We sell pneumatic handling units from a catalogue to machine builders, and they keep asking for one that both turns and strokes: a swivel and linear module whose single shaft carries a gripper, lifts a part, swings it over and sets it down. Plan on 1,500 a year. It's a middle-priced product. Buyers compare it with bolting two units together, so cost matters, but it has to run for years.

Stroke is 125 mm at 500 mm/s. The swing is anything up to 240°, averaging 336°/s, set by hand without steps and stopped softly at both ends. At 6 bar I need 20 N m, and 495 N in either direction; supply can rise to 8 bar. Loads go to 14 kg, centred on the shaft's tip, in any attitude, with 0.004 kg m² about the shaft. Play in the swing: 2° at most. With the shaft drawn in, keep it under 650 mm long. The body may be 150 mm wide and high, and the adjustable stops may reach 125 mm from the shaft's centre line. Stay under 8.5 kg, because it often rides on another axis.

It has to fit what customers already own. Grippers clamp on a 20 mm shaft end with a 6 mm DIN 6885 key. Mounting is by an M42x1.5 thread round the shaft at that end, or by M6 hammer nuts in slot 8 of the 40 profile series. Stroke switches are the 8 mm slot-type reed switches. Air comes in at four G1/8 ports, together at one end, and no hose may move. The shaft's back end must stick out at least 45 mm at any stroke, with an M6 thread for a trip cam. We have our own turning, milling and grinding, and the usual suppliers of castings, profiles, mouldings, sheet parts, forgings and heat treatment.

## Design

**What the loads come to**

The swing needs 20 N m at 6 bar, which becomes 26.7 N m at 8 bar, and the parts must stand that. At the end of a stroke 14 kg and about 1.2 kg of rod arrive at 500 mm/s with 1.9 J, with the air still pushing. At its average speed the swinging load carries only ½ × 0.004 × 5.86² = 0.07 J. The drive's own push matters far more there.

**One shaft, two drives in line**

A swivel drive could turn a complete cylinder, but then the cylinder's hoses would move. So both drives stand still and act on one rod. A cylinder pushes it, and a rotary drive turns it through a square that slides in a bush.

The square could be hidden inside a hollow piston rod, which would shorten the module. That leaves no shaft end at the back, so the square rod runs right through. At full stroke it still stands 54 mm out of the hollow shaft. Drawn in, the module is 580 mm long.

**Vane or rack**

A pinion round a square bush is hardly smaller than Ø40. For 240° its rack moves 4.19 × 20 = 84 mm. Toothed length plus travel is then 168 mm before any piston is added, too wide for a 150 mm body. Two vanes would double the torque, but they cannot swing 180°. One vane remains.

With a Ø98 chamber, a Ø42 hub and 39 mm width, 6 bar gives 0.6 × 39 × (49² − 21²)/2 = 22.9 N m. I estimate 2.5 N m of seal drag, which leaves 20.4. The drum round it is Ø130. The feet of the vane's ribs reach about 34° from its centre line and the fixed partition takes 12.5° each way, so at least 267° is free.

Vane and partition are glass-filled nylon cores with polyurethane moulded on. Each has a thin lip toward either chamber, pressed outward by that chamber's air.

**Getting 495 N both ways**

The inward side is the weaker, because the front rod takes area. A Ø40 bore with a Ø22 rod gives 0.6 × 877 = 526 N, or 496 N after an estimated 30 N of drag. A Ø32 bore gives only 362 N even with a Ø16 rod. Outward, beside the 12 mm square, it is 668 N before drag.

**Carrying 14 kg at full stroke**

The load hangs 195 mm beyond the guide bush. That bends the Ø22 rod with 137 N × 195 mm / 1045 mm³ = 26 MPa. A 30 mm composite bush in the neck and an acetal band on the piston share the load at about 1 and 1.5 MPa. Their middles are only 62 mm apart at full stroke, so their nominal play lets the tip sink by up to about 0.25 mm. A longer barrel would help, at a cost in length and mass.

**Torque through a sliding square**

The square rod sees 26,700 / (0.208 × 12³) = 74 MPa at 8 bar, and an estimated 80 at the tenon pressed into the output rod. Both rods are tempered stainless 420. The bush is phosphor bronze, keyed into the hollow shaft.

Play is 0.1 mm across flats that reach 5.7 mm from their middle, or 1.0°. The stop lever's teeth add 0.15 mm at radius 15.5, or about 0.6° on their slanting flanks. One tooth is left out of the lever's spline, so the lever goes on in one position only.

**Stopping the stroke**

A polyurethane ring at each end takes the piston. At an estimated 1.6 kN/mm, the 1.9 J with 8 bar and the load's weight behind it squeeze it by 2.3 mm, at 3.7 kN. That is too much thrust for the slim ball bearings that centre the hollow shaft, so a 51106 thrust bearing stands behind the vane, backed by a circlip in the housing.

At the front, the ring sits on a sleeve that turns on a needle thrust bearing. If it stood still, 668 N rubbing at 15 mm radius with a friction of 0.3 would eat 3 N m, and the swing would miss its torque.

**Stopping the swing**

At 8 bar the vane puts 26.7 N m × 12/46 = 7 J into a 12 mm stop at 46 mm radius. Rubber would throw much of that back, so each end has a bought M16x1 hydraulic absorber with a fixed stop.

Its holder slides round a ring slot and is clamped by one M8 screw, so the setting has no steps. The screw's 24 kN gives 3.6 kN of grip at a friction of 0.15, against the lever's push, an estimated 1.2 kN at 46 mm radius, which is 1.55 kN at the screw. Turning the absorber trims the angle by 1.25° a turn.

At the full 240° the absorbers' far ends are about 8 mm apart. They limit the swing, not the vane.

**Housing and how it is made**

Aluminium keeps the mass down and lets the piston's magnet reach the reed switches. The same barrel in steel would add 3.7 kg and break the limit.

The barrel is an extrusion, since its T-slots and switch slots run the full length. The cover is sawn from a profile too. The drum's round parts are turned from bar or tube: 1,500 a year hardly repays a die-casting tool for each, and bar has no pores to leak. The lever and holders are investment cast, which gives their outlines with little cutting. Nylon and polyurethane parts are moulded.

**Air without moving hoses**

All four ports are on the drum. Two open into the vane chamber, one on each side of the partition. One feeds the rear of the cylinder directly. The fourth feeds the front through a Ø4 duct in the barrel wall and a plugged cross hole in the cover. There are no cables. The reed switches are the customer's.

**Assembly and service**

The vane drive is built as a unit. The flange goes on the barrel first, because the drive then covers its screws. Six M6 x 45 screws, reached beside the barrel, hold the drive. The rod goes in from the front, square end first, and the cover follows. Clamp nuts, scale ring, lever and stops come last.

For new piston seals, take off the gripper, key and cam, then four cover screws, and the rod comes out forward. The vane drive stays together. An absorber changes by loosening two nuts.

**Check against the brief**

- Stroke 125 mm: met.
- Swing 240°, stepless: met, 218° as drawn and 11.1° more from each stop.
- 20 N m: 20.4 by estimate without side load, to be tested. Missed with 14 kg held level at full stroke: at a friction of 0.1 the guides take about 1.6 N m, so the vane must be some 3 mm wider.
- 495 N both ways: 496 N inward by estimate without side load, to be tested. Missed inward under the same level load, whose friction takes about 105 N: the bore must grow to at least Ø43.
- 500 mm/s and 336°/s: to be tested. The stroke asks more of the air: 556 cm³/s, or 44 m/s in a Ø4 feed.
- 14 kg: the rods carry it, at 70 MPa of bending at most against a yield of 600. Guide wear, droop and repeated end blows are to be tested.
- 0.004 kg m² and soft stops: the absorber's 7 J a swing is to be tested for life.
- Play 2°: about 1.6° when new, at nominal sizes. Tolerance and wear between square and bush may add only 0.04 mm; both must be worked out.
- Length under 650 mm: met, 580 mm.
- Body 150 mm: met, 130 mm.
- Stops within 125 mm: met, 113 mm.
- Mass under 8.5 kg: met, 7.33 kg.
- Rear end out by 45 mm: met, 54 mm.
- Shaft end, M42x1.5, slot 8, reed switches, M6 and G1/8: met in size, with Ø20 and a 6 mm key, a 37 mm neck, 8.3 mm T-slots, 5.4 mm switch slots and M6 14 mm deep. The magnet's reach is to be tested.
- Ports together at one end, no hose moving: met, all four are on the fixed drum.
- Any attitude: met under air, 149 N of weight against 496 N. There is no brake, so an upright load needs piloted check valves in the host machine. Whether customers fit them is still to be asked.
- 1,500 a year: the processes suit it.
- Middle price: not costed. Quotes must be set against two bolted units.
- 8 bar: the barrel's thinnest wall sees 0.8 × 23/1.5 = 12 MPa against a yield of 160. The nylon parts still need their sums.
- Years of running: not shown. The buyer must name the cycles, then fatigue at the tenon and seal wear can be worked out.

The weakest housing section is the neck beneath the clamp nuts, 1.75 mm thick at the bearing circlip's groove. The piston's blow puts 3.7 kN / 282 mm² = 13 MPa of mean tension there, with bending on top. Its foot is rounded R1.5, and it needs an endurance test.

design.py (build123d, millimetres) builds the pieces and their assembly, and ends with product, the parts list, where each made piece names the folder of its shop programs. Its other words: bodies: what moves as one, the first standing still; joins: how the copies of a body hold; joints: a tree, each at 0 in the pose drawn; after: joints that move first; flexible: thin and springy; stops: copies that meet at the end of a range; followers: pushed along until they touch; order: each copy with the way it comes from, and how far; show: about six seconds of the product at work; stands: false if it is held, hung or bolted down; mounted: what a wall, door or bench holds; yearly: how many are made in a year; spec: the ratings, loads, sizes and flows of such a product; drives: what moves each axis; tools: tool points with their payload. Part 1 of 2:

FILE: design.py
"""Pneumatic swivel/linear module, bore 40, stroke 125, swivel 240 degrees, with shock absorbers.

Round pieces are built along their own Z, which points to the front (the keyed end); their Y is up.
A turned contour is a list of corners (diameter, z) or (diameter, z, chamfer or Round), from rear to front.
"""

from collections import namedtuple
from math import asin, cos, degrees, radians, sin, sqrt, tan

from build123d import *


# ---- ratings
BORE, STROKE, SWIVEL = 40, 125, 240
SLIP = 0.05  # play of a pilot, taken off the male side
DRAFT, CAST_R = 1, 0.8
SQUEEZE, LIP_SQUEEZE, RIM_SQUEEZE = 0.25, 0.3, 0.2  # a moulded seal is drawn this far into what it seals on
Round = namedtuple("Round", "r")

# ---- fasteners; all screws but the two clamp screws go in with threadlocker
Thread = namedtuple("Thread", "d pitch core")
M3, M5, M6, M8 = Thread(3, 0.5, 2.5), Thread(5, 0.8, 4.2), Thread(6, 1, 5), Thread(8, 1.25, 6.8)
M16_FINE, M42_FINE = Thread(16, 1, 15), Thread(42, 1.5, 40.2)
G18 = Thread(9.73, 0.907, 8.8)  # G1/8 port to ISO 228
Seat = namedtuple("Seat", "hole d depth")  # clearance hole and counterbore of a cap screw
M5_SEAT, M6_SEAT, M8_SEAT = Seat(5.5, 10, 5.3), Seat(6.6, 11, 6.5), Seat(8.5, 15, 7.5)
DRILL_POINT, MOUTH = 140, 0.3  # point angle, and the chamfer of a hole's mouth
DOWEL_D, DOWEL_L, DOWEL_SLIP, DOWEL_HOLE = 4, 10, 4.1, 6  # one dowel clocks each joint of the housing
CORD, CORD_ROOM = 1.5, 1.15  # O-ring cord, and the height that it is squeezed to

# ---- bearings: bore, outside, width
# The two radial ball bearings (C3) carry no thrust. The piston's blow, 3.7 kN at most, goes into a thrust bearing at each end:
# behind, a 51106 (C0 43 kN; its narrowly backed washers bend with 100 MPa); in front, a needle cage AXK 2542 (C0 52 kN).
Bearing = namedtuple("Bearing", "bore d width")
REAR_BEARING, FRONT_BEARING = Bearing(30, 47, 9), Bearing(35, 47, 7)
SLEEVE_BEARING, SLEEVE_WASHER = Bearing(25, 42, 4), 1
THRUST_BORE = 30  # bore of the shaft washer
THRUST_OD = 47  # outside diameter of the housing washer
THRUST_H = 11  # height
THRUST_HB = 32  # bore of the housing washer, clear of the shaft
THRUST_R = 0.6  # smallest corner radius of the washers
THRUST_BALL = 6.35  # ball diameter
THRUST_N = 17  # balls
SEAT_OVER, FLOAT = 0.01, 0.4  # a k5 seat over its bearing's bore; outer rings slide in H7, the front one by FLOAT each way
RETAINER_D, RETAINER_T, RETAINER_W, RETAINER_LUG, RETAINER_GAP, RETAINER_HOLE = 49.5, 1.75, 4.4, 6.4, 7.3, 2.5  # DIN 472 47

# ---- lengths of the housing, and stations along the axis from the scale ring's face
DRUM_D = 130
AXIS_Z = DRUM_D / 2
RING_L, REAR_L, FRONT_L, FLANGE_L, BARREL_L, COVER_L, NECK_L = 20, 27.5, 23, 17.5, 157, 33.5, 37
X_REAR = RING_L
X_FRONT = X_REAR + REAR_L
X_FLANGE = X_FRONT + FRONT_L
X_BARREL = X_FLANGE + FLANGE_L
X_COVER = X_BARREL + BARREL_L

# ---- scale ring
RING_FACE_D, RING_CONE, RING_BLEND, RING_REBATE_D, RING_REBATE = 127, (8.5, 15), Round(12), 126, 3
SLOT_IN_D, SLOT_OUT_D, LIP = 62, 80, 9.5  # the ring slot in which the stops are clamped
NUT_ROOM_IN_D, NUT_ROOM_OUT_D, RING_PILOT = 53, 94, 1.5
RING_SCREW_R, RING_SCREW_L, RING_SCREW_ANGLES = 56.5, 25, range(30, 360, 60)
RING_DOWEL_ANGLE = 180
LIMIT_R, LIMIT_L = 47.3, 5
TICK_DEPTH, TICK_ANGLE = 0.3, 60
TICK_FINE, TICK_TEN, TICK_SIXTY = (55, 58), (53.5, 58), (54, 60.5)  # radii
RING_OUT = [(RING_FACE_D, 0, 0.4), (RING_FACE_D, RING_CONE[0], RING_BLEND), (DRUM_D, RING_CONE[1], RING_BLEND), (DRUM_D, RING_L - RING_REBATE, 0.3),
            (RING_REBATE_D, RING_L - RING_REBATE), (RING_REBATE_D, RING_L, 0.3)]
RING_IN = [(SLOT_OUT_D, 0, 0.3), (SLOT_OUT_D, LIP, 0.3), (NUT_ROOM_OUT_D, LIP), (NUT_ROOM_OUT_D, RING_L, 0.5)]

# ---- vane housings: 6 bar x 39 x (49^2 - 21^2) / 2 = 22.9 N m, of which the greased seals take 2.5
CHAMBER_D, HUB_D, VANE_W, CHAMBER_CORNER = 98, 42, 39, Round(3)
CHAMBER_LEAD = (0.1, 0.6)  # so shallow that the lips follow it; their own round corners lead them in
# The halves butt on one flat face only, from the chamber out to the register, and the screws pass through it.
REGISTER_D, REGISTER_L, REGISTER_PLAY, SEAM_GAP = 124, 2.5, 0.1, 0.2
HOUSING_ORING, HOUSING_GROOVE = 103, (101.8, 106.2)
WEB_HOLE_D, BOSS_D, BOSS_L = 37, 56, 4
FRONT_FLOOR, JOINT = 17.5, REAR_L + REGISTER_L
REAR_FLOOR = REAR_L + FRONT_FLOOR - VANE_W
X_VANE = X_REAR + REAR_FLOOR + VANE_W / 2
REAR_SEAT = 0.5 + REAR_BEARING.width - RING_L
THRUST_SEAT = REAR_SEAT + RETAINER_T  # one circlip backs the rear bearing on one side and the thrust bearing on the other
RETAINER_GROOVE = (RETAINER_D, REAR_SEAT, THRUST_SEAT + 0.1)  # a groove is (floor diameter, from, to)
THRUST_ROOM = (THRUST_OD + 1, THRUST_SEAT, THRUST_SEAT + THRUST_H + 0.75)
FRONT_SEAT = FRONT_L + BOSS_L - FRONT_BEARING.width
HOUSING_SCREW_R, HOUSING_SCREW_L, HOUSING_SCREW_ANGLES, HOUSING_DOWEL_ANGLE = 57.5, 45, range(0, 360, 60), 150
RING_TAP, HOUSING_TAP = 12, 15.5  # thread depths
TONGUE_R, TONGUE_L, TONGUE_W, TONGUE_H, TONGUE_PLAY = 36.5, 16, 6, 2.5, 0.15
TONGUE_SLOT = (TONGUE_L + TONGUE_PLAY, TONGUE_W + TONGUE_PLAY, TONGUE_H + 0.5)
REAR_OUT = [(SLOT_IN_D, -RING_L, 0.4), (SLOT_IN_D, -RING_PILOT), (NUT_ROOM_OUT_D - SLIP, -RING_PILOT, 0.4), (NUT_ROOM_OUT_D - SLIP, 0),
            (DRUM_D, 0, 0.3), (DRUM_D, REAR_L - SEAM_GAP, 0.3), (REGISTER_D - REGISTER_PLAY, REAR_L - SEAM_GAP), (REGISTER_D - REGISTER_PLAY, JOINT, 0.6)]
REAR_IN = [(REAR_BEARING.d, -RING_L, 0.5), (REAR_BEARING.d, THRUST_ROOM[2]), (WEB_HOLE_D, THRUST_ROOM[2]), (WEB_HOLE_D, REAR_FLOOR, 0.3),
           (CHAMBER_D, REAR_FLOOR, CHAMBER_CORNER), (CHAMBER_D, JOINT, CHAMBER_LEAD[::-1])]
NUT_GROOVE = (NUT_ROOM_IN_D, LIP - RING_L, -RING_PILOT)
NUT_GROOVE_R = 1.5  # at the foot of the thin neck that carries the piston's blow
FRONT_OUT = [(DRUM_D, 0, 0.3), (DRUM_D, FRONT_L, 0.3), (BOSS_D - SLIP, FRONT_L), (BOSS_D - SLIP, FRONT_L + BOSS_L, 0.5)]
FRONT_IN = [(REGISTER_D, 0, 0.5), (REGISTER_D, REGISTER_L), (CHAMBER_D, REGISTER_L, CHAMBER_LEAD), (CHAMBER_D, FRONT_FLOOR, CHAMBER_CORNER),
            (WEB_HOLE_D, FRONT_FLOOR, 0.3), (WEB_HOLE_D, FRONT_SEAT - FLOAT), (FRONT_BEARING.d, FRONT_SEAT - FLOAT), (FRONT_BEARING.d, FRONT_L + BOSS_L, 0.5)]

# ---- air
SWIVEL_PORT_Z, SWIVEL_PORT_ANGLE, SPOT_D, SPOT_DEPTH = 13.5, 20, 14.5, 0.5  # the spot face's rim is a chamfer
STROKE_PORT_Z, STROKE_PORT_ANGLE, PORT_CHAMFER_D = 9, 25, 11.5
PORT_TAP, PORT_DRILL = 8, 10.5
DUCT_D, DUCT_AT, DUCT_SEAT_D = 4, (-25.5, 18.5), 7  # the duct to the front chamber
FEED_SLANT = 6  # the hole to the rear chamber leans forward, past the shaft's seal
CROSS_Z, PLUG_D, PLUG_L, PLUG_SPREAD = 18, 5, 5.5, 0.08

# ---- barrel, flange and front cover
SIDE, CORNER, EDGE_R = 85, 12, 0.5
CHANNEL_W, CHANNEL_DEPTH, CHANNEL_R = 29, 13.5, 1
SWITCH_PITCH, SWITCH_MOUTH, SWITCH_W, SWITCH_LIP, SWITCH_DEPTH = 15.6, 5.4, 6.6, 1.2, 5  # slots for 8-series reed switches
# T-slots: slot 8 of the 40 profile series, for M6 hammer nuts 7.8 x 19 x 5, which drop in through the mouth and turn on their two round corners
T_MOUTH, T_W, T_LIP, T_DEPTH, T_BEVEL = 8.3, 20, 4.5, 12.2, 2.5
COVER_GROOVE, COVER_GROOVE_W, COVER_CHAMFER = 0.8, 9, 0.4
CORNER_SCREWS = [(i * 33, k * 26) for i in (-1, 1) for k in (-1, 1)]
FLANGE_SCREW_L, COVER_SCREW_L, BARREL_TAP = 25, 40, 16
BARREL_DOWEL = (25.5, -18.5)
PILOT_D, PILOT_SEAT, BORE_LEAD = 46, 3, (0.5, 1.5)
PILOT_L = PILOT_SEAT - CORD_ROOM
BARREL_IN = [(PILOT_D, 0, 0.3), (PILOT_D, PILOT_SEAT), (BORE, PILOT_SEAT, 0.2), (BORE, BARREL_L - PILOT_SEAT, BORE_LEAD[::-1]),
             (PILOT_D, BARREL_L - PILOT_SEAT), (PILOT_D, BARREL_L, 0.3)]
FLANGE_OUT = [(DRUM_D, 0, 0.3), (DRUM_D, FLANGE_L, 0.5), (PILOT_D - SLIP, FLANGE_L), (PILOT_D - SLIP, FLANGE_L + PILOT_L, 0.4)]
FLANGE_IN = [(BOSS_D, 0, 0.5), (BOSS_D, BOSS_L + FLOAT), (BORE, BOSS_L + FLOAT, (0.5, 1.2)), (BORE, FLANGE_L + PILOT_L, 0.3)]
NECK_END = COVER_L + NECK_L
NECK_RELIEF = (39.6, COVER_L, COVER_L + 4)  # of the M42 x 1.5 mounting thread
SLEEVE_SEAT, SLEEVE_FLANGE, ROD_HOLE_D, WIPER_D = 30, 3, 22.6, 27
GUIDE_BUSH, GUIDE_SEAT = Bearing(22, 25, 30), SLEEVE_SEAT + 30.5  # ISO 3547; it fills the neck and guides the rod
CIRCLIP_D, CIRCLIP_T, CIRCLIP_W, CIRCLIP_GAP = 43.2, 1.5, 2.3, 4  # SB 42: it keeps the sleeve in, with 0.2 of play
CIRCLIP_FACE = SLEEVE_SEAT - SLEEVE_BEARING.width - SLEEVE_FLANGE - 0.2
CIRCLIP_GROOVE = (CIRCLIP_D, CIRCLIP_FACE - CIRCLIP_T - 0.1, CIRCLIP_FACE)
ROD_SEAL_GROOVE = (30, NECK_END - 8.5, NECK_END - 3)
COVER_IN = [(SLEEVE_BEARING.d, -PILOT_L, 0.3), (SLEEVE_BEARING.d, SLEEVE_SEAT), (GUIDE_BUSH.d, SLEEVE_SEAT, (0.4, 1)), (GUIDE_BUSH.d, GUIDE_SEAT),
            (ROD_HOLE_D, GUIDE_SEAT), (ROD_HOLE_D, ROD_SEAL_GROOVE[1]), (WIPER_D, ROD_SEAL_GROOVE[1]), (WIPER_D, NECK_END, 0.5)]
COVER_PILOT = [(PILOT_D - SLIP, -PILOT_L, 0.4), (PILOT_D - SLIP, 0)]
COVER_NECK = [(M42_FINE.d, COVER_L), (M42_FINE.d, NECK_END, 1)]

# ---- seals and cushions
LIP_SEAL_ID, LIP_SEAL_H, LIP_GROOVE_W = 32, 4, 4.5
# A cushion ring has 1.6 kN/mm. 14 kg and the rod at 500 mm/s (1.9 J), with 8 bar and their weight behind them, squeeze it by 2.3
# at 3.7 kN; the piston is then still 4.7 from the ring's stub, and its lips are in the bore.
CUSHION_ID, CUSHION_D, CUSHION_T, CUSHION_STUB, CUSHION_NOTCH = 26, 35, 9, 2, (3, 0.8)
CUSHION_NECK_D, CUSHION_NECK_L = 25, 1.2  # the ring's bead snaps into this neck of its stub
SQUARE_SEAL_D, SQUARE_SEAL_H, SQUARE_SEAL_CUP = 23, 7, 2.5  # it is shut in between the shaft's shoulder and the square bush
SEAL_PEG_D, SEAL_PEG_R, SEAL_PEG_L, SEAL_PEG_HOLE = 2, 8.7, 2.5, 2.2  # two pegs clock it to the bush

# ---- rods and piston
SQUARE, SQUARE_BAR, SQUARE_BAR_R, X_TAIL = 12, 12.5, 1.3, -205
TAIL_LEAD, TAIL_ANGLE = 0.5, 30  # on all four flats, for the bush and the seal's lip
# 6 bar give 668 N out and 526 N in, of which the seals take 30; both rods are of tempered bar, yield 600 MPa
ROD_D, ROD_PLAY = GUIDE_BUSH.bore, 0.04
END_D, END_L, X_TIP = 20, 55.5, 375.5
KEY_W, KEY_L, KEY_BACK, KEYWAY_DEPTH, KEY_TIGHT = 6, 45, 2.5, 3.5, 0.03  # DIN 6885 A in a P9 keyway
END_TAP = 14  # the M6 in each rod end
X_PISTON = X_BARREL + PILOT_SEAT
PISTON_L, PISTON_D, STUB_D, STUB_HEAD, STUB_PLAY = 24, BORE - 0.8, 19, 1.5, 0.04
CRIMP_L, CRIMP_ID, CRIMP_D, COLLAR_D = 3, 16.6, 21, 23  # the load's blow, 2.8 kN, is 45 MPa in the crimp
X_ROD = X_PISTON - CRIMP_L - STUB_HEAD
ROD_L, SQUARE_L, STUB_L = X_TIP - X_ROD, X_ROD - X_TAIL, X_PISTON + PISTON_L - X_ROD
# The square rod keeps its hardened flats and is pressed into a square socket, which is broached in line with the keyway.
# There 26.7 N m give 80 MPa of shear, and 14 kg on the level rod at full stroke 30 MPa of bending (70 at the guides' widest play).
TENON_D, TENON_L, TENON_NOSE, TENON_PRESS, SOCKET_PILOT = 14, 18, 2, 0.03, 11.9
SOCKET_D, SOCKET_DEPTH = TENON_D - TENON_PRESS, TENON_L + 2 * TENON_NOSE
ROD_OUT = [(STUB_D - STUB_PLAY, 0, 0.5), (STUB_D - STUB_PLAY, STUB_L), (ROD_D - ROD_PLAY, STUB_L, 0.2), (ROD_D - ROD_PLAY, ROD_L - END_L, (2, 0.45)),
           (END_D, ROD_L - END_L), (END_D, ROD_L, 0.6)]
CRIMP_GROOVE = (CRIMP_ID, STUB_HEAD, STUB_HEAD + CRIMP_L)
STUB_ORING = 16.5
STUB_GROOVE = (STUB_D - 2 * CORD_ROOM, STUB_L - 4.5, STUB_L - 2.4)
TENON_OUT = [(SQUARE * sqrt(2), SQUARE_L - 4), (TENON_D, SQUARE_L), (TENON_D, SQUARE_L + TENON_L, 0.3),
             (SOCKET_PILOT - 0.1, SQUARE_L + TENON_L), (SOCKET_PILOT - 1, SQUARE_L + TENON_L + TENON_NOSE)]
BAND_D, BAND_T, BAND_W, BAND_GAP = BORE - 0.1, 1.5, 7.8, 1.5  # it stands 0.35 proud of the piston
MAGNET_D, MAGNET_ID, MAGNET_W, MAGNET_GAP = 36.5, 30.5, 4, 1
PISTON_OUT = [(PISTON_D, 0, 0.5), (PISTON_D, PISTON_L, 0.5)]
PISTON_IN = [(STUB_D, 0), (STUB_D, PISTON_L, (1, 0.3))]
PISTON_GROOVES = [(LIP_SEAL_ID, 2, 2 + LIP_GROOVE_W), (LIP_SEAL_ID, PISTON_L - 2 - LIP_GROOVE_W, PISTON_L - 2),
                  (BAND_D - 2 * BAND_T, (PISTON_L - BAND_W) / 2 - 0.1, (PISTON_L + BAND_W) / 2 + 0.1),
                  (MAGNET_ID, (PISTON_L - MAGNET_W) / 2 - 0.1, (PISTON_L + MAGNET_W) / 2 + 0.1)]

# ---- front sleeve, from the face that carries the cushion ring; it rides on the rod and turns on its thrust bearing
X_SLEEVE = X_PISTON + PISTON_L + STROKE + CUSHION_T
X_SLEEVE_BEARING = X_COVER + SLEEVE_SEAT - SLEEVE_BEARING.width
SLEEVE_SHOULDER = X_SLEEVE_BEARING - X_SLEEVE
SLEEVE_L, SLEEVE_D = SLEEVE_SHOULDER + SLEEVE_BEARING.width - 0.5, SLEEVE_BEARING.d - 1
SLEEVE_OUT = [(CUSHION_ID, -CUSHION_STUB, 0.3), (CUSHION_ID, 0), (CUSHION_D, 0, 0.3), (CUSHION_D, SLEEVE_SHOULDER - SLEEVE_FLANGE),
              (SLEEVE_D, SLEEVE_SHOULDER - SLEEVE_FLANGE, 0.3), (SLEEVE_D, SLEEVE_SHOULDER, 0.3),
              (SLEEVE_BEARING.bore - SLIP, SLEEVE_SHOULDER), (SLEEVE_BEARING.bore - SLIP, SLEEVE_L, 0.3)]
SLEEVE_IN = [(ROD_D + SLIP, -CUSHION_STUB, 0.4), (ROD_D + SLIP, SLEEVE_L, 0.4)]
SLEEVE_GROOVE = (CUSHION_NECK_D, -CUSHION_NECK_L, 0)

# ---- hollow shaft, from its rear end
X_SHAFT, TAIL_D, SHAFT_BORE = -25.5, 22, 17
X_LEVER, LEVER_T = -21, 18
CLIP_ID, CLIP_D, CLIP_T, CLIP_THROAT, CLIP_RELIEF_D = 19, 37.6, 1.75, 16, 27.5  # DIN 6799 19
# Flutes are left out, the lever's at the bottom and the vane's opposite its blade, so that each goes on in one position only
LEVER_SPLINE_D, LEVER_FLUTE_R, LEVER_FLUTES = 29, 15.5, [30 * k for k in range(-5, 6)]
VANE_SPLINE_D, VANE_FLUTE_R, VANE_FLUTES = 34.6, 18.7, [180 + 45 * (k + 0.5) for k in range(-3, 3)]
FLUTE_D, LEVER_PLAY, VANE_PLAY = 6, 0.15, 0.2
Z_LEVER = X_LEVER - X_SHAFT
Z_THRUST = X_REAR + THRUST_SEAT + THRUST_H - X_SHAFT
Z_COLLAR = X_FLANGE + BOSS_L - X_SHAFT
SHAFT_L = X_PISTON - CUSHION_T - X_SHAFT
LEVER_FLUTE = (Z_LEVER - FLUTE_D / 2, Z_LEVER + LEVER_T - 0.2)  # the ball cutter's path, from and to
VANE_FLUTE = (Z_THRUST - FLUTE_D / 2, X_VANE + VANE_W / 2 - 0.5 - X_SHAFT)
# A key clocks and drives the square bush. It is tight only inside the collar, clear of the bearing's seat; its head holds the cushion ring.
# Its broached corners stand clear of the rod's unground ones, so that only the flats run.
BUSH_D, BUSH_L, BUSH_LAND, BUSH_PRESS, BUSH_PLAY, BUSH_CORNER, BUSH_MOUTH = 24, 20, 6.5, 0.04, 0.1, 0.1, 21
BUSH_KEY_W, BUSH_KEY_L, BUSH_KEY_AT, BUSH_KEY_DEPTH, SHAFT_KEYWAY = 4, 16, 10.5, 2.5, 1.8  # DIN 6885 A
BUSH_OUT = [(BUSH_D - SLIP, 0, 0.5), (BUSH_D - SLIP, BUSH_L - BUSH_LAND - 0.5), (BUSH_D + BUSH_PRESS, BUSH_L - BUSH_LAND), (BUSH_D + BUSH_PRESS, BUSH_L),
            (CUSHION_ID, BUSH_L), (CUSHION_ID, BUSH_L + CUSHION_STUB, 0.3)]
BUSH_IN = [(SQUARE, 0), (SQUARE, BUSH_L + CUSHION_STUB, (BUSH_MOUTH - SQUARE) / 2)]
BUSH_GROOVE = (CUSHION_NECK_D, BUSH_L, BUSH_L + CUSHION_NECK_L)
Z_BUSH = SHAFT_L - BUSH_L
Z_SQUARE_SEAL = Z_BUSH - SQUARE_SEAL_H - 0.3
Z_REAR_SEAT, Z_FRONT_SEAT = Z_LEVER + LEVER_T + 2.5, Z_COLLAR - FRONT_BEARING.width - 0.5
SHAFT_OUT = [(TAIL_D, 0, 0.8), (TAIL_D, Z_LEVER), (LEVER_SPLINE_D, Z_LEVER, 0.5), (LEVER_SPLINE_D, Z_REAR_SEAT - 0.5), (REAR_BEARING.bore + SEAT_OVER, Z_REAR_SEAT + 0.7),
             (REAR_BEARING.bore + SEAT_OVER, Z_THRUST), (VANE_SPLINE_D, Z_THRUST, 0.3), (VANE_SPLINE_D, Z_FRONT_SEAT - 0.5),
             (FRONT_BEARING.bore + SEAT_OVER, Z_FRONT_SEAT + 0.3), (FRONT_BEARING.bore + SEAT_OVER, Z_COLLAR), (PISTON_D, Z_COLLAR, 0.3), (PISTON_D, SHAFT_L, 0.3)]
SHAFT_IN = [(SHAFT_BORE, 0, 0.3), (SHAFT_BORE, Z_SQUARE_SEAL), (SQUARE_SEAL_D, Z_SQUARE_SEAL), (SQUARE_SEAL_D, Z_BUSH - 0.4),
            (BUSH_D, Z_BUSH + 0.5), (BUSH_D, SHAFT_L, (0.6, 0.2))]
CLIP_GROOVE = (CLIP_ID, Z_LEVER - CLIP_T - 0.1, Z_LEVER)
COLLAR_GROOVE = (LIP_SEAL_ID, Z_COLLAR + 1.5, Z_COLLAR + 1.5 + LIP_GROOVE_W)
KEYWAY_RELIEF = (BUSH_D + 2 * SHAFT_KEYWAY + 0.8, Z_BUSH + 0.5, Z_BUSH + 2.5)

# ---- vane and partition, about the chamber's middle
# Each has a thin lip toward either chamber, which that chamber's air presses on. Sizes are (back from the lip's tip, out past the wall).
LIP_FACE, LIP_UNDER = [(3, -0.4), (0.5, LIP_SQUEEZE), (0, -0.1)], [(2.4, -1.2), (-0.4, -0.5)]
# The vane's hub is bare and hard where the partition's lips run; a soft rim at each end seals on the side wall.
CORE_COLLAR_D, CORE_L, RIM_L, RIM_LAND = 38, VANE_W - 0.6, 3, 0.5
HUB_L = VANE_W - 2 * RIM_L
WEB_T, WEB_W, WEB_R = 4, VANE_W - 7, 45.5
RIBS, RIB_T, RIB_PITCH, RIB_BLEND = 5, 3, 5.5, 8
RIB_ROOT, RIB_TIP = (9.5, 15.5), (5, 41.5)  # (half width, distance from the axis)
FRAME_T, FRAME_FOOT, WINDOW_W, WINDOW_R = 8, [(2.4, -2.2), (0.8, -2.5)], VANE_W - 11, 43.5
WEDGE_ANGLE, SKIN, WEDGE_WEB, WEDGE_RIM = 12.5, 1.8, 3, 2.5  # half the partition's angle

# ---- stop lever, from its rear face; its arm points down
LEVER_HUB_D, LEVER_BOSS_D, LEVER_BOSS_BORE, LEVER_ROOT_R = 44, 35, 30.4, 2
LEVER_L = 0.4 - X_LEVER
ARM = [(7.6, 20), (5.4, 38.5), (5.7, 44), (4.4, 53), (1.5, 53), (0, 55)]  # (half width, radius): root, crowned flank, pointer
LEVER_MAGNET_D, LEVER_MAGNET_L, LEVER_MAGNET_R = 4, 3, 49

# ---- absorber holder, about the axis: X outward, Y along the absorber, Z from the ring's face
STOP_TILT = 8
HOLDER_T, HOLDER_TOP, HOLDER_BOTTOM, HOLDER_HEEL = 25, 36, 15, 13.4
HOLDER_IN_R, HOLDER_OUT, HOLDER_BULGE, HOLDER_EDGE_ANGLE = 24.5, 55.8, 1.6, 54.5
CLAMP_R, CLAMP_ANGLE, CLAMP_SCREW_L = (SLOT_IN_D + SLOT_OUT_D) / 4, 39, 35
CLAMP_AT = (CLAMP_R * cos(radians(CLAMP_ANGLE)), CLAMP_R * sin(radians(CLAMP_ANGLE)))
PAD_L, PAD_PLAY, PAD_OFF = 4, 0.1, 5.5  # a pad on each side of the screw rides in the ring slot
ABSORBER_R, ABSORBER_Z, ABSORBER_BOSS_R = 46, -14, 10
POCKET_DEPTH, POCKET_OUT, POCKET_TOP, POCKET_BOTTOM, POCKET_BOSS_R = 6, 52, 34.2, 16.4, 8.9
SWITCH_PAD, SWITCH_HOLE, SWITCH_HOLE_D, SWITCH_HOLE_DEPTH = (45.5, 23), (49, 19), 1.6, 2  # seat of the optional switch bracket
RIB_GROOVE = (53.8, 1.2, 0.6)  # place, width, depth
# The class 10.9 clamp screw pulls 24 kN: 3.6 kN of friction against the lever's 1.2 kN, and 390 MPa in the tempered nut.
CLAMP_NUT_W, CLAMP_NUT_T, CLAMP_NUT_PLAY = 22, 8, 0.4  # the curved walls of its room keep the nut from turning

# ---- shock absorber, M16 x 1, from its stop face
ABSORBER_FACE, ABSORBER_L, ABSORBER_THREAD_L, ABSORBER_END_D, ABSORBER_STROKE = 14.5, 85, 71, 14.6, 12
RIDGE_PITCH, RIDGE_DEPTH, RIDGES = 2.5, 0.55, 15  # the free length of the thread is drawn as ridges
CAP_D, CAP_L, PLUNGER_D, PLUNGER_L = 12, 13, 5, 36
LOCK_AF, LOCK_T = 19, 5


# ---------------------------------------------------------------- helpers
def polar(r, angle):
    """A place on a bolt circle; the angle counts from the top."""
    return r * sin(radians(angle)), r * cos(radians(angle))


def contour(corners):
    """(radius, z) points of a turned contour with its chamfers, and (radius, z, r) at a round corner; it starts and ends on a face."""
    plain = [Vector(c[0] / 2, c[1]) for c in corners]
    points = []
    for k, corner in enumerate(corners):
        legs = corner[2] if len(corner) > 2 else ()
        if not legs or isinstance(legs, Round):
            points.append((plain[k], *legs))
            continue
        legs = legs if isinstance(legs, tuple) else (legs, legs)
        points += [(plain[k] + (near - plain[k]).normalized() * leg,) for near, leg in zip((plain[k - 1], plain[(k + 1) % len(plain)]), legs)]
    return [(round(p.X, 4), round(p.Y, 4), *r) for p, *r in points]


def outer(corners):
    """Points of an outside contour, from the axis at the rear to the axis at the front."""
    return contour([(0, corners[0][1]), *corners, (0, corners[-1][1])])


def inner(corners):
    """Points of a bore's contour, between its two end faces."""
    return contour([(4 * DRUM_D, corners[0][1]), *corners, (4 * DRUM_D, corners[-1][1])])[1:-1]


def spun(points):
    """The solid that a closed (radius, z) outline sweeps about Z."""
    with BuildPart() as solid:
        with BuildSketch(Plane.XZ) as section:
            with BuildLine():
                Polyline(*[p[:2] for p in points], close=True)
            make_face()
            for x, y, r in (p for p in points if len(p) > 2):
                fillet(section.vertices().sort_by_distance((x, y, 0))[0], r)
        revolve(axis=Axis.Z)
    return solid.part


def room(corners):
    """What a bore takes away."""
    return spun([(0, corners[0][1]), *inner(corners), (0, corners[-1][1])])


def groove(d, start, end, to_d, corner=0.0):
    """What a groove takes away, from its floor d to the open side at to_d; corner rounds the floor's front corner."""
    return spun([(d / 2, start), (to_d / 2, start), (to_d / 2, end), (d / 2, end, corner) if corner else (d / 2, end)])


def point(d):
    """Length of a drill's point."""
    return d / 2 / tan(radians(DRILL_POINT / 2))


def drilled(d, depth, mouth=0.0, flat=False):
    """A blind hole from z = 0 downward."""
    rim = [(d / 2 + mouth, 1), (d / 2 + mouth, 0), (d / 2, -mouth)] if mouth else [(d / 2, 1)]
    return spun([(0, 1), *rim, (d / 2, -depth), (0, -depth - (0 if flat else point(d)))])


def core_depth(thread, depth):
    return depth + 3 * thread.pitch


def tapped(thread, depth, drill=None, mouth=MOUTH):
    """A blind tapped hole from z = 0 downward."""
    r, drill = thread.d / 2, drill or core_depth(thread, depth)
    rim = [(r + mouth, 1), (r + mouth, 0), (r, -mouth)] if mouth else [(r, 1)]
    return spun([(0, 1), *rim, (r, -depth), (thread.core / 2, -depth), (thread.core / 2, -drill), (0, -drill - point(thread.core))])


def slot(length, width, depth):
    """A round-ended slot along Y, from z = 0 downward."""
    with BuildPart() as cut:
        with BuildSketch(Plane.XY.offset(-depth)):
            SlotOverall(length, width, rotation=90)
        extrude(amount=depth + 1)
    return cut.part


def keyway(floor, z, length, width):
    """The seat of a key on top of a shaft, about z."""
    with BuildPart() as cut:
        with BuildSketch(Plane.ZX.offset(floor)):
            with Locations((z, 0)):
                SlotCenterToCenter(length - width, width - KEY_TIGHT)
        extrude(amount=width)
    return cut.part


def face_at(z, way):
    """The end face at z that looks forward (1) or back (-1), as a place for holes at (x, y)."""
    return lambda *spots: [Location((x, y, z), (0 if way > 0 else 180, 0, 0)) for x, y in spots]


def rim_at(z, angle, sunk=0.0):
    """A place on the drum, with Z pointing outward."""
    way = Vector(*polar(1, angle))
    return Plane(origin=way * (DRUM_D / 2 - sunk) + Vector(0, 0, z), z_dir=way, x_dir=(0, 0, 1))


def octagon():
    a, b = SIDE / 2, SIDE / 2 - CORNER
    return [(a, -b), (a, b), (b, a), (-b, a), (-a, b), (-a, -b), (-b, -a), (b, -a)]


def ticks():
    """Angle from the top, and inner and outer radius, of each degree of the scale; none on a screw."""
    clear = degrees(asin(M5_SEAT.d / 2 / RING_SCREW_R)) + 0.5
    marks = range(180 - SWIVEL // 2, 181 + SWIVEL // 2)
    return [(a, *(TICK_SIXTY if a % 60 == 0 else TICK_TEN if a % 10 == 0 else TICK_FINE))
            for a in marks if all(abs(a - s) > clear for s in RING_SCREW_ANGLES)]


def tick(inside, outside):
    """The vee groove of one tick, on a face at z = 0 that looks back."""
    half = TICK_DEPTH * tan(radians(TICK_ANGLE / 2))
    with BuildPart() as vee:
        with BuildSketch(Plane.XZ.offset(-inside + half)):
            Polygon((-half, 0), (half, 0), (0, TICK_DEPTH), align=None)
        extrude(amount=inside - outside - 2 * half)
        with BuildSketch(Plane.YZ):
            Polygon((inside - half, 0), (outside + half, 0), (outside, TICK_DEPTH), (inside, TICK_DEPTH), align=None)
        extrude(amount=1, both=True, mode=Mode.INTERSECT)
    return vee.part


RING_SCREWS = [polar(RING_SCREW_R, a) for a in RING_SCREW_ANGLES]
HOUSING_SCREWS = [polar(HOUSING_SCREW_R, a) for a in HOUSING_SCREW_ANGLES]
RING_DOWEL, HOUSING_DOWEL = polar(RING_SCREW_R, RING_DOWEL_ANGLE), polar(HOUSING_SCREW_R, HOUSING_DOWEL_ANGLE)
SEAL_PEGS = [(-SEAL_PEG_R, 0), (SEAL_PEG_R, 0)]


# ---------------------------------------------------------------- housing
def make_scale_ring():
    rear, front = face_at(0, -1), face_at(RING_L, 1)
    vees = {span: tick(*span) for span in (TICK_FINE, TICK_TEN, TICK_SIXTY)}
    scale_marks = [vees[inside, outside].rotate(Axis.Z, -a) for a, inside, outside in ticks()]
    with BuildPart() as ring:
        add(spun(outer(RING_OUT)))
        add(room(RING_IN), mode=Mode.SUBTRACT)
        with Locations(*rear(*RING_SCREWS)):
            CounterBoreHole(M5_SEAT.hole / 2, M5_SEAT.d / 2, M5_SEAT.depth)
            CounterSinkHole(M5_SEAT.hole / 2, M5_SEAT.d / 2 + MOUTH, counter_sink_angle=90)
        with Locations(*rear((0, LIMIT_R))):
            add(tapped(M3, LIMIT_L + 1, mouth=0), mode=Mode.SUBTRACT)
        with Locations(*front(RING_DOWEL)):
            add(drilled(DOWEL_SLIP, DOWEL_HOLE, MOUTH), mode=Mode.SUBTRACT)
        add(scale_marks, mode=Mode.SUBTRACT)
    return ring.part


def make_rear_housing():
    rear, front, floor = face_at(0, -1), face_at(JOINT, 1), face_at(REAR_FLOOR, 1)
    with BuildPart() as housing:
        add(spun(outer(REAR_OUT)))
        add(room(REAR_IN), mode=Mode.SUBTRACT)
        add(groove(*NUT_GROOVE, SLOT_IN_D + 1, NUT_GROOVE_R), mode=Mode.SUBTRACT)
        for cut in (THRUST_ROOM, RETAINER_GROOVE):
            add(groove(*cut, WEB_HOLE_D), mode=Mode.SUBTRACT)
        add(groove(HOUSING_GROOVE[0], JOINT - CORD_ROOM, JOINT, HOUSING_GROOVE[1]), mode=Mode.SUBTRACT)
        with Locations(*rear(*RING_SCREWS)):
            add(tapped(M5, RING_TAP), mode=Mode.SUBTRACT)
        with Locations(*front(*HOUSING_SCREWS)):
            add(tapped(M6, HOUSING_TAP), mode=Mode.SUBTRACT)
        with Locations(*rear(RING_DOWEL), *front(HOUSING_DOWEL)):
            add(drilled(DOWEL_D, DOWEL_HOLE, MOUTH), mode=Mode.SUBTRACT)
        with Locations(*floor((0, TONGUE_R))):
            add(slot(*TONGUE_SLOT), mode=Mode.SUBTRACT)
        # a port on each side of the partition
        with Locations(*[rim_at(SWIVEL_PORT_Z, side * SWIVEL_PORT_ANGLE, SPOT_DEPTH) for side in (-1, 1)]):
            Cone(SPOT_D / 2, SPOT_D / 2 + 2, 2, align=(Align.CENTER, Align.CENTER, Align.MIN), mode=Mode.SUBTRACT)
            add(tapped(G18, PORT_TAP, PORT_DRILL), mode=Mode.SUBTRACT)
            add(drilled(DUCT_D, (DRUM_D - CHAMBER_D) / 2 + 1), mode=Mode.SUBTRACT)
    return housing.part


def make_front_housing():
    rear, front, floor = face_at(REGISTER_L, -1), face_at(FRONT_L, 1), face_at(FRONT_FLOOR, -1)
    with BuildPart() as housing:
        add(spun(outer(FRONT_OUT)))
        add(room(FRONT_IN), mode=Mode.SUBTRACT)
        with Locations(*front(*HOUSING_SCREWS)):
            Hole(M6_SEAT.hole / 2)
        with Locations(*rear(HOUSING_DOWEL)):
            add(drilled(DOWEL_SLIP, DOWEL_HOLE, MOUTH), mode=Mode.SUBTRACT)
        with Locations(*front(HOUSING_DOWEL)):
            add(drilled(DOWEL_D, DOWEL_HOLE, MOUTH), mode=Mode.SUBTRACT)
        with Locations(*floor((0, TONGUE_R))):
            add(slot(*TONGUE_SLOT), mode=Mode.SUBTRACT)
    return housing.part


def flange_feeds():
    """Mouth and depth of the two holes that are drilled through the stroke ports: down to the duct, and aslant to the bore."""
    top = sqrt((DRUM_D / 2) ** 2 - DUCT_AT[0] ** 2)
    down = Plane(origin=(DUCT_AT[0], top, STROKE_PORT_Z), z_dir=(0, 1, 0))
    port = rim_at(STROKE_PORT_Z, STROKE_PORT_ANGLE)
    aslant = Plane(origin=port.origin, z_dir=port.z_dir * cos(radians(FEED_SLANT)) - Vector(0, 0, sin(radians(FEED_SLANT))))
    return [(down, top - DUCT_AT[1] + 1), (aslant, (DRUM_D - BORE) / 2 + 2)]


def make_flange():
    rear, front = face_at(0, -1), face_at(FLANGE_L, 1)
    with BuildPart() as flange:
        add(spun(outer(FLANGE_OUT)))
        add(room(FLANGE_IN), mode=Mode.SUBTRACT)
        with Locations(*front(*HOUSING_SCREWS), *rear(*CORNER_SCREWS)):
            CounterBoreHole(M6_SEAT.hole / 2, M6_SEAT.d / 2, M6_SEAT.depth)
            CounterSinkHole(M6_SEAT.hole / 2, M6_SEAT.d / 2 + MOUTH, counter_sink_angle=90)
        with Locations(*rear(HOUSING_DOWEL), *front(BARREL_DOWEL)):
            add(drilled(DOWEL_SLIP, DOWEL_HOLE, MOUTH), mode=Mode.SUBTRACT)
        with Locations(*front(DUCT_AT)):
            add(drilled(DUCT_SEAT_D, CORD_ROOM, flat=True), mode=Mode.SUBTRACT)
            add(drilled(DUCT_D, FLANGE_L - STROKE_PORT_Z + 1), mode=Mode.SUBTRACT)
        with Locations(*[rim_at(STROKE_PORT_Z, side * STROKE_PORT_ANGLE) for side in (-1, 1)]):
            add(tapped(G18, PORT_TAP, PORT_DRILL, (PORT_CHAMFER_D - G18.d) / 2), mode=Mode.SUBTRACT)
        for mouth, depth in flange_feeds():
            add(mouth * drilled(DUCT_D, depth), mode=Mode.SUBTRACT)
    return flange.part


def barrel_section():
    """The extruded section, without its holes."""
    floor = SIDE / 2 - CHANNEL_DEPTH
    hang = (Align.CENTER, Align.MAX)
    with BuildSketch() as t_slot:
        with Locations((0, -T_LIP)):
            Rectangle(T_W, T_DEPTH - T_LIP, align=hang)
        chamfer(t_slot.vertices().group_by(Axis.Y)[0], T_BEVEL)
        fillet(t_slot.vertices(), 2 * EDGE_R)
        Rectangle(T_MOUTH, T_DEPTH, align=hang)
    with BuildSketch() as section:
        Polygon(*octagon(), align=None)
        with Locations((0, SIDE / 2)):
            Rectangle(CHANNEL_W, CHANNEL_DEPTH, align=hang, mode=Mode.SUBTRACT)
        fillet(section.vertices().filter_by_position(Axis.Y, floor, floor), CHANNEL_R)
        with Locations((-SWITCH_PITCH / 2, floor), (SWITCH_PITCH / 2, floor)):
            Rectangle(SWITCH_MOUTH, SWITCH_DEPTH, align=hang, mode=Mode.SUBTRACT)
            with Locations((0, -SWITCH_LIP)):
                RectangleRounded(SWITCH_W, SWITCH_DEPTH - SWITCH_LIP, EDGE_R, align=hang, mode=Mode.SUBTRACT)
        with Locations(*[Rot(0, 0, a) * Pos(0, SIDE / 2) for a in (90, 180, 270)]):
            add(t_slot.sketch, mode=Mode.SUBTRACT)
        mouths = [v for v in section.vertices() if max(abs(v.X), abs(v.Y)) > SIDE / 2 - 0.01 and min(abs(v.X), abs(v.Y)) < CHANNEL_W]
        fillet(mouths, EDGE_R)
    return section.sketch


def make_barrel():
    rear, front = face_at(0, -1), face_at(BARREL_L, 1)
    with BuildPart() as barrel:
        extrude(barrel_section(), amount=BARREL_L)
        add(room(BARREL_IN), mode=Mode.SUBTRACT)
        with Locations(*front(DUCT_AT)):
            Hole(DUCT_D / 2)
        with Locations(*front(*CORNER_SCREWS)):
            Hole(M6.core / 2)
        with Locations(*rear(*CORNER_SCREWS), *front(*CORNER_SCREWS)):
            add(tapped(M6, BARREL_TAP), mode=Mode.SUBTRACT)
        with Locations(*rear(BARREL_DOWEL), *front(BARREL_DOWEL)):
            add(drilled(DOWEL_D, DOWEL_HOLE, MOUTH), mode=Mode.SUBTRACT)
    return barrel.part


def cover_section():
    """The extruded section: the barrel's outline, with a shallow groove in line with each slot."""
    with BuildSketch() as section:
        Polygon(*octagon(), align=None)
        with Locations((0, SIDE / 2)):
            Rectangle(CHANNEL_W, 2 * COVER_GROOVE, mode=Mode.SUBTRACT)
        with Locations(*[Rot(0, 0, a) * Pos(0, SIDE / 2) for a in (90, 180, 270)]):
            Rectangle(COVER_GROOVE_W, 2 * COVER_GROOVE, mode=Mode.SUBTRACT)
    return section.sketch


CROSS_HOLE = Plane(origin=(-SIDE / 2, DUCT_AT[1], CROSS_Z), z_dir=(-1, 0, 0))
CROSS_DEPTH = SIDE / 2 - 4


def make_front_cover():
    rear, front = face_at(0, -1), face_at(COVER_L, 1)
    with BuildPart() as cover:
        extrude(cover_section(), amount=COVER_L)
        chamfer(cover.edges().filter_by(Plane.XY), COVER_CHAMFER)
        add(spun(outer(COVER_PILOT)))
        add(spun(outer(COVER_NECK)))
        add(groove(*NECK_RELIEF, M42_FINE.d + 1), mode=Mode.SUBTRACT)
        add(room(COVER_IN), mode=Mode.SUBTRACT)
        for cut in (CIRCLIP_GROOVE, ROD_SEAL_GROOVE):
            add(groove(*cut, ROD_D), mode=Mode.SUBTRACT)
        with Locations(*front(*CORNER_SCREWS)):
            CounterBoreHole(M6_SEAT.hole / 2, M6_SEAT.d / 2, M6_SEAT.depth)
            CounterSinkHole(M6_SEAT.hole / 2, M6_SEAT.d / 2 + MOUTH, counter_sink_angle=90)
        with Locations(*rear(BARREL_DOWEL)):
            add(drilled(DOWEL_SLIP, DOWEL_HOLE, MOUTH), mode=Mode.SUBTRACT)
        with Locations(*rear(DUCT_AT)):
            add(drilled(DUCT_SEAT_D, CORD_ROOM, flat=True), mode=Mode.SUBTRACT)
            add(drilled(DUCT_D, CROSS_Z + 1), mode=Mode.SUBTRACT)
        with Locations(CROSS_HOLE):
            add(drilled(DUCT_D, CROSS_DEPTH), mode=Mode.SUBTRACT)
            add(drilled(PLUG_D, PLUG_L, MOUTH, flat=True), mode=Mode.SUBTRACT)
    return cover.part


# ---------------------------------------------------------------- swivel drive
def flute(start, end):
    """What the ball cutter takes out of the shaft."""
    with BuildPart() as cut:
        with BuildSketch(Plane.XZ):
            with Locations((0, (start + end) / 2)):
                SlotCenterToCenter(end - start, FLUTE_D, rotation=90)
            split(bisect_by=Plane.YZ)
        revolve(axis=Axis.Z)
    return cut.part


def make_hollow_shaft():
    with BuildPart() as shaft:
        add(spun(outer(SHAFT_OUT)))
        add(room(SHAFT_IN), mode=Mode.SUBTRACT)
        add(groove(*CLIP_GROOVE, TAIL_D + 1), mode=Mode.SUBTRACT)
        add(groove(*COLLAR_GROOVE, BORE), mode=Mode.SUBTRACT)
        add(groove(*KEYWAY_RELIEF, SHAFT_BORE), mode=Mode.SUBTRACT)
        with BuildSketch(Plane.XY.offset(SHAFT_L)):
            Rectangle(BUSH_KEY_W, BUSH_D / 2 + SHAFT_KEYWAY, align=(Align.CENTER, Align.MIN))
        extrude(amount=KEYWAY_RELIEF[2] - SHAFT_L, mode=Mode.SUBTRACT)
        for radius, angles, path in ((LEVER_FLUTE_R, LEVER_FLUTES, LEVER_FLUTE), (VANE_FLUTE_R, VANE_FLUTES, VANE_FLUTE)):
            with Locations(*[Rot(0, 0, 90 - a) * Pos(radius, 0) for a in angles]):
                add(flute(*path), mode=Mode.SUBTRACT)
    return shaft.part


def vane_bore():
    """The front half of the vane's toothed bore, which widens from the middle by half a degree."""
    half, grow = CORE_L / 2, CORE_L / 2 * tan(radians(DRAFT / 2))
    bore, tooth = (VANE_SPLINE_D + VANE_PLAY) / 2, (FLUTE_D - VANE_PLAY) / 2
    foot = (Align.CENTER, Align.CENTER, Align.MIN)
    with BuildPart() as half_bore:
        Cone(bore, bore + grow, half, align=foot)
        with Locations(*[Rot(0, 0, 90 - a) * Pos(VANE_FLUTE_R, 0) for a in VANE_FLUTES]):
            Cone(tooth, tooth - grow, half, align=foot, mode=Mode.SUBTRACT)
    return half_bore.part


def crowned(half, width, y_from, y_to):
    """A slab across Z that is thickest at x = 0 and drafted both ways along X."""
    thin = half - width * tan(radians(DRAFT))
    with BuildPart() as slab:
        with BuildSketch(Plane.XZ.offset(-y_from)):
            Polygon((-width, -thin), (0, -half), (width, -thin), (width, thin), (0, half), (-width, thin), align=None)
        extrude(amount=y_from - y_to)
    return slab.part


def vane_core_body():
    """The vane's core before its bore is taken out; the blade points down."""
    end, shoulder = CORE_L / 2, HUB_L / 2
    with BuildPart() as rib:
        with BuildSketch() as gusset:  # blended into the hub
            Polygon((-RIB_ROOT[0], -RIB_ROOT[1]), (-RIB_TIP[0], -RIB_TIP[1]), (0, -RIB_TIP[1] - 0.5), (RIB_TIP[0], -RIB_TIP[1]), (RIB_ROOT[0], -RIB_ROOT[1]), align=None)
            Circle(HUB_D / 2 - 0.1)
            fillet(gusset.vertices().filter_by_position(Axis.Y, -HUB_D / 2, -RIB_ROOT[1]), RIB_BLEND)
        extrude(amount=RIB_T, both=True)
        add(crowned(RIB_T / 2, HUB_D / 2, -WEB_R, 0), mode=Mode.INTERSECT)
    with BuildPart() as core:
        add(spun(outer([(CORE_COLLAR_D, -end), (CORE_COLLAR_D, -shoulder), (HUB_D, -shoulder), (HUB_D + HUB_L * tan(radians(DRAFT / 2)), 0),
                        (HUB_D, shoulder), (CORE_COLLAR_D, shoulder), (CORE_COLLAR_D, end)])))
        with BuildSketch() as web:  # blended into the hub
            Circle(HUB_D / 2 - 0.1)
            Rectangle(WEB_T, WEB_R, align=(Align.CENTER, Align.MAX))
            fillet(web.vertices().group_by(Axis.Y)[1], WEB_T / 2)
        extrude(amount=WEB_W / 2, both=True)
        with Locations(*[(0, 0, (k - (RIBS - 1) / 2) * RIB_PITCH) for k in range(RIBS)]):
            add(rib.part)
    return core.part


def make_vane_core():
    with BuildPart() as core:
        add(vane_core_body())
        add([vane_bore(), vane_bore().mirror(Plane.XY)], mode=Mode.SUBTRACT)
    return core.part


def swept(rows, near=None):
    """A loft through outlines of the chamber's section. A row is (angle from the top, distance from that radial plane, growth all round)."""
    with BuildPart() as body:
        for angle, off, grow in rows:
            across = Vector(*polar(1, angle + 90))
            inside, outside = near or sqrt((HUB_D / 2 - grow) ** 2 - off ** 2), sqrt((CHAMBER_D / 2 + grow) ** 2 - off ** 2)
            with BuildSketch(Plane(origin=across * off, x_dir=polar(1, angle), z_dir=across)) as outline:
                with Locations((inside, 0)):
                    Rectangle(outside - inside, VANE_W + 2 * grow, align=(Align.MIN, Align.CENTER))
                fillet(outline.vertices().group_by(Axis.X)[-1], CHAMBER_CORNER.r + grow)
        loft(ruled=True)
    return body.part


def make_vane_seal():
    """The skin on the vane: a frame with two lips round the blade, and a rim at each end of the hub."""
    def rows(side, sizes):
        return [(180, side * (FRAME_T / 2 - back), grow) for back, grow in sizes]

    near, end, r = CORE_COLLAR_D / 2, VANE_W / 2 + RIM_SQUEEZE, HUB_D / 2
    with BuildPart() as seal:
        add(swept(rows(-1, LIP_FACE[::-1]) + rows(1, LIP_FACE), near))
        for side in (-1, 1):
            add(swept(rows(side, LIP_UNDER), near - 1), mode=Mode.SUBTRACT)
        add(swept(rows(-1, FRAME_FOOT[::-1]) + rows(1, FRAME_FOOT), near))
        Box(2 * FRAME_T, 2 * WINDOW_R, WINDOW_W, mode=Mode.SUBTRACT)
        Cylinder(r - RIM_LAND, 2 * VANE_W, mode=Mode.SUBTRACT)
        for side in (-1, 1):
            add(spun([(x, side * z) for x, z in ((near, HUB_L / 2), (r, HUB_L / 2), (r, end), (r - RIM_LAND, end), (near, CORE_L / 2))]))
        add(vane_core_body(), mode=Mode.SUBTRACT)
    return seal.part


def flank(side, sizes):
    """Rows on one flank of the partition."""
    return [(side * WEDGE_ANGLE, -side * back, grow) for back, grow in sizes]


def partition_core_body():
    """The drafted wedge, with the tongues that hold it in both housings."""
    edge, root = [(LIP_UNDER[0][0], -SKIN - 0.2)], VANE_W / 2 - SKIN - 0.3
    with BuildPart() as tongues:
        for grow, half in ((CAST_R + 0.1, root), (0, VANE_W / 2 + TONGUE_H)):
            with BuildSketch(Pos(0, TONGUE_R)):
                SlotOverall(TONGUE_L + 2 * grow, TONGUE_W + 2 * grow, rotation=90)
            extrude(amount=half, both=True)
        fillet([e for f in tongues.faces().filter_by(Plane.XY) for hole in f.inner_wires() for e in hole.edges()], CAST_R)
        levels = tongues.edges().group_by(Axis.Z)
        chamfer(levels[0] + levels[-1], 0.5)
    with BuildPart() as core:
        add(swept([*flank(-1, edge), (0, 0, -SKIN), *flank(1, edge)]))
        add(tongues.part)
    return core.part

def make_partition_core():
    near, far = HUB_D / 2 + SKIN + WEDGE_RIM, CHAMBER_D / 2 - SKIN - WEDGE_RIM - 1
    width = (VANE_W - 2 * SKIN - 3 * WEDGE_RIM) / 2
    with BuildPart() as core:
        add(partition_core_body())
        for side in (Plane.YZ, Plane.YZ.rotated((0, 180, 0))):  # two pockets in each flank
            with BuildSketch(side.offset(WEDGE_WEB / 2)):
                with Locations(*[((near + far) / 2, k * (width + WEDGE_RIM) / 2) for k in (-1, 1)]):
                    RectangleRounded(far - near, width - 0.3, 1.5)
            extrude(amount=CHAMBER_D / 2 * sin(radians(WEDGE_ANGLE)), taper=-DRAFT, mode=Mode.SUBTRACT)
        floors = [f for f in core.faces().filter_by(Plane.YZ) if abs(abs(f.center().X) - WEDGE_WEB / 2) < 0.01]
        fillet([e for f in floors for e in f.edges()], CAST_R)
    return core.part


def partition_skin():
    """The partition as overmoulded, without its tongues: only the edges of its two lips touch the chamber and the hub."""
    with BuildPart() as skin:
        add(swept([*flank(-1, LIP_FACE[::-1]), (0, 0, LIP_FACE[0][1]), *flank(1, LIP_FACE)]))
        for side in (-1, 1):
            add(swept(flank(side, LIP_UNDER)), mode=Mode.SUBTRACT)
    return skin.part


def make_partition_seal():
    with BuildPart() as seal:
        add(partition_skin())
        add(partition_core_body(), mode=Mode.SUBTRACT)
    return seal.part


def make_square_bush():
    with BuildPart() as bush:
        add(spun(outer(BUSH_OUT)))
        add(room(BUSH_IN), mode=Mode.SUBTRACT)
        add(groove(*BUSH_GROOVE, CUSHION_D), mode=Mode.SUBTRACT)
        with BuildSketch():
            RectangleRounded(SQUARE + BUSH_PLAY, SQUARE + BUSH_PLAY, BUSH_CORNER)
        extrude(amount=BUSH_L + CUSHION_STUB, mode=Mode.SUBTRACT)
        add(keyway(BUSH_D / 2 - BUSH_KEY_DEPTH, BUSH_KEY_AT, BUSH_KEY_L, BUSH_KEY_W), mode=Mode.SUBTRACT)
        with Locations(*face_at(0, -1)(*SEAL_PEGS)):
            add(drilled(SEAL_PEG_HOLE, SEAL_PEG_L), mode=Mode.SUBTRACT)
    return bush.part


# ---------------------------------------------------------------- stroke drive
def socket_section():
    with BuildSketch() as socket:
        Rectangle(SQUARE - TENON_PRESS, SQUARE - TENON_PRESS)
        Circle(SOCKET_D / 2, mode=Mode.INTERSECT)
    return socket.sketch


def make_output_rod():
    with BuildPart() as rod:
        add(spun(outer(ROD_OUT)))
        for cut in (CRIMP_GROOVE, STUB_GROOVE):
            add(groove(*cut, STUB_D + 1), mode=Mode.SUBTRACT)
        with Locations(*face_at(0, -1)((0, 0))):
            add(drilled(SOCKET_PILOT, SOCKET_DEPTH, (SOCKET_D - SOCKET_PILOT) / 2 + MOUTH), mode=Mode.SUBTRACT)
        extrude(socket_section(), amount=TENON_L, mode=Mode.SUBTRACT)
        with Locations(*face_at(ROD_L, 1)((0, 0))):
            add(tapped(M6, END_TAP), mode=Mode.SUBTRACT)
        add(keyway(END_D / 2 - KEYWAY_DEPTH, ROD_L - KEY_BACK - KEY_L / 2, KEY_L, KEY_W), mode=Mode.SUBTRACT)
    return rod.part


def make_square_rod():
    tail, lead = SQUARE - 2 * TAIL_LEAD, (SQUARE_BAR - SQUARE) / 2 + TAIL_LEAD
    end = SQUARE_L + TENON_L + TENON_NOSE
    with BuildPart() as rod:
        for z, across, corner in ((0, tail, SQUARE_BAR_R - lead), (lead / tan(radians(TAIL_ANGLE)), SQUARE_BAR, SQUARE_BAR_R)):
            with BuildSketch(Plane.XY.offset(z)):
                RectangleRounded(across, across, corner)
        loft(ruled=True)
        extrude(rod.faces().sort_by(Axis.Z)[-1], amount=end)  # drawn bar
        Box(SQUARE, SQUARE, 2 * end, mode=Mode.INTERSECT)  # ground on its flats
        add(spun(outer([(TENON_OUT[0][0], 0), *TENON_OUT])), mode=Mode.INTERSECT)
        with Locations(*face_at(0, -1)((0, 0))):
            add(tapped(M6, END_TAP), mode=Mode.SUBTRACT)
    return rod.part


def piston_with(collar_d, collar_id):
    with BuildPart() as piston:
        add(spun(outer(PISTON_OUT)))
        add(room(PISTON_IN), mode=Mode.SUBTRACT)
        for cut in PISTON_GROOVES:
            add(groove(*cut, BORE), mode=Mode.SUBTRACT)
        with BuildSketch():
            Circle(collar_d / 2)
            Circle(collar_id / 2, mode=Mode.SUBTRACT)
        extrude(amount=-CRIMP_L)
    return piston.part


def make_piston():
    """As fitted: its collar is rolled down into the rod's groove."""
    return piston_with(CRIMP_D, CRIMP_ID)


def make_front_sleeve():
    with BuildPart() as sleeve:
        add(spun(outer(SLEEVE_OUT)))
        add(room(SLEEVE_IN), mode=Mode.SUBTRACT)
        add(groove(*SLEEVE_GROOVE, CUSHION_D), mode=Mode.SUBTRACT)
    return sleeve.part


LIP_AT = 0.5  # a lip's edge lies this far under the seal's open end


def u_cup(inside, outside, height):
    """Outline of a U-cup from its inner heel round to its outer heel; it opens to +Z."""
    a, b, lip = inside / 2, outside / 2, height - LIP_AT
    mid = (a + b) / 2
    return [(a + 0.1, 0), (a - SQUEEZE, lip), (a + 0.1, height), (a + 0.8, height), (mid - 0.4, height / 2),
            (mid + 0.4, height / 2), (b - 0.8, height), (b - 0.1, height), (b + SQUEEZE, lip), (b - 0.2, 0)]


def make_lip_seal():
    with BuildPart() as seal:
        add(spun(u_cup(LIP_SEAL_ID, BORE, LIP_SEAL_H)))
    return seal.part


ROD_SEAL_H, WIPER_L = ROD_SEAL_GROOVE[2] - ROD_SEAL_GROOVE[1] - 0.5, 3


def make_rod_seal():
    """A U-cup, with a wiper lip on its heel."""
    r = ROD_D / 2
    wiper = [(WIPER_D / 2 - 0.2, 0), (r + 0.7, -WIPER_L), (r - 0.1, -WIPER_L)]
    with BuildPart() as seal:
        add(spun([*u_cup(ROD_D, ROD_SEAL_GROOVE[0], ROD_SEAL_H), *wiper]))
    return seal.part


def squares(*rows):
    """A loft through rounded squares: (z, across, corner radius)."""
    with BuildPart() as body:
        for z, across, corner in rows:
            with BuildSketch(Plane.XY.offset(z)):
                RectangleRounded(across, across, corner)
        loft(ruled=True)
    return body.part


def make_square_seal():
    """A cup with a round outer lip and a square inner one, on a thick heel."""
    r, top = SQUARE_SEAL_D / 2, SQUARE_SEAL_H
    floor, lip = top - SQUARE_SEAL_CUP, top - LIP_AT
    with BuildPart() as seal:
        add(spun([(0, 0), (0, floor), (r - 1.2, floor), (r - 0.8, top), (r - 0.1, top), (r + SQUEEZE, lip), (r - 0.1, floor), (r - 0.3, 0)]))
        add(squares((floor, SQUARE + 2.2, 1.6), (top, SQUARE + 1.4, 1.3)))
        add(squares((0, SQUARE + 0.4, 0.6), (floor, SQUARE + 0.2, 0.6), (lip, SQUARE - 2 * LIP_SQUEEZE, 0.6), (top, SQUARE + 0.2, 0.6)), mode=Mode.SUBTRACT)
        with Locations(*face_at(floor, 1)(*SEAL_PEGS)):
            add(spun(outer([(SEAL_PEG_D, 0), (SEAL_PEG_D, SQUARE_SEAL_CUP + SEAL_PEG_L, 0.4)])))
    return seal.part


def make_cushion_ring():
    width, depth = CUSHION_NOTCH
    with BuildPart() as ring:
        bead, top = CUSHION_NECK_D / 2 - 0.3, CUSHION_NECK_L - 0.1
        add(spun([(bead + 0.3, 0), (CUSHION_D / 2, 0), (CUSHION_D / 2 - 0.2, CUSHION_T), (CUSHION_ID / 2 + 0.1, CUSHION_T), (CUSHION_ID / 2 - 0.1, top), (bead, top), (bead, 0.4)]))
        for side in (Plane.XZ, Plane.YZ):  # notches let the air under the seated piston
            with BuildSketch(side):
                Polygon((-width / 2, CUSHION_T), (depth / 2 - width / 2, CUSHION_T - depth), (width / 2 - depth / 2, CUSHION_T - depth), (width / 2, CUSHION_T), align=None)
            extrude(amount=CUSHION_D, both=True, mode=Mode.SUBTRACT)
    return ring.part


def make_guide_band():
    half = BAND_W / 2
    lean, a, b = half * tan(radians(DRAFT / 2)), BAND_D / 2 - BAND_T, BAND_D / 2
    with BuildPart() as band:
        add(spun([(a + lean, -half), (b - lean, -half), (b, 0), (b - lean, half), (a + lean, half), (a, 0)]))
        with BuildSketch(Plane.XZ):  # the split
            gap = BAND_GAP / 2
            Polygon((gap + lean, -half), (gap, 0), (gap + lean, half), (-gap - lean, half), (-gap, 0), (-gap - lean, -half), align=None)
        extrude(amount=-BORE, mode=Mode.SUBTRACT)
    return band.part
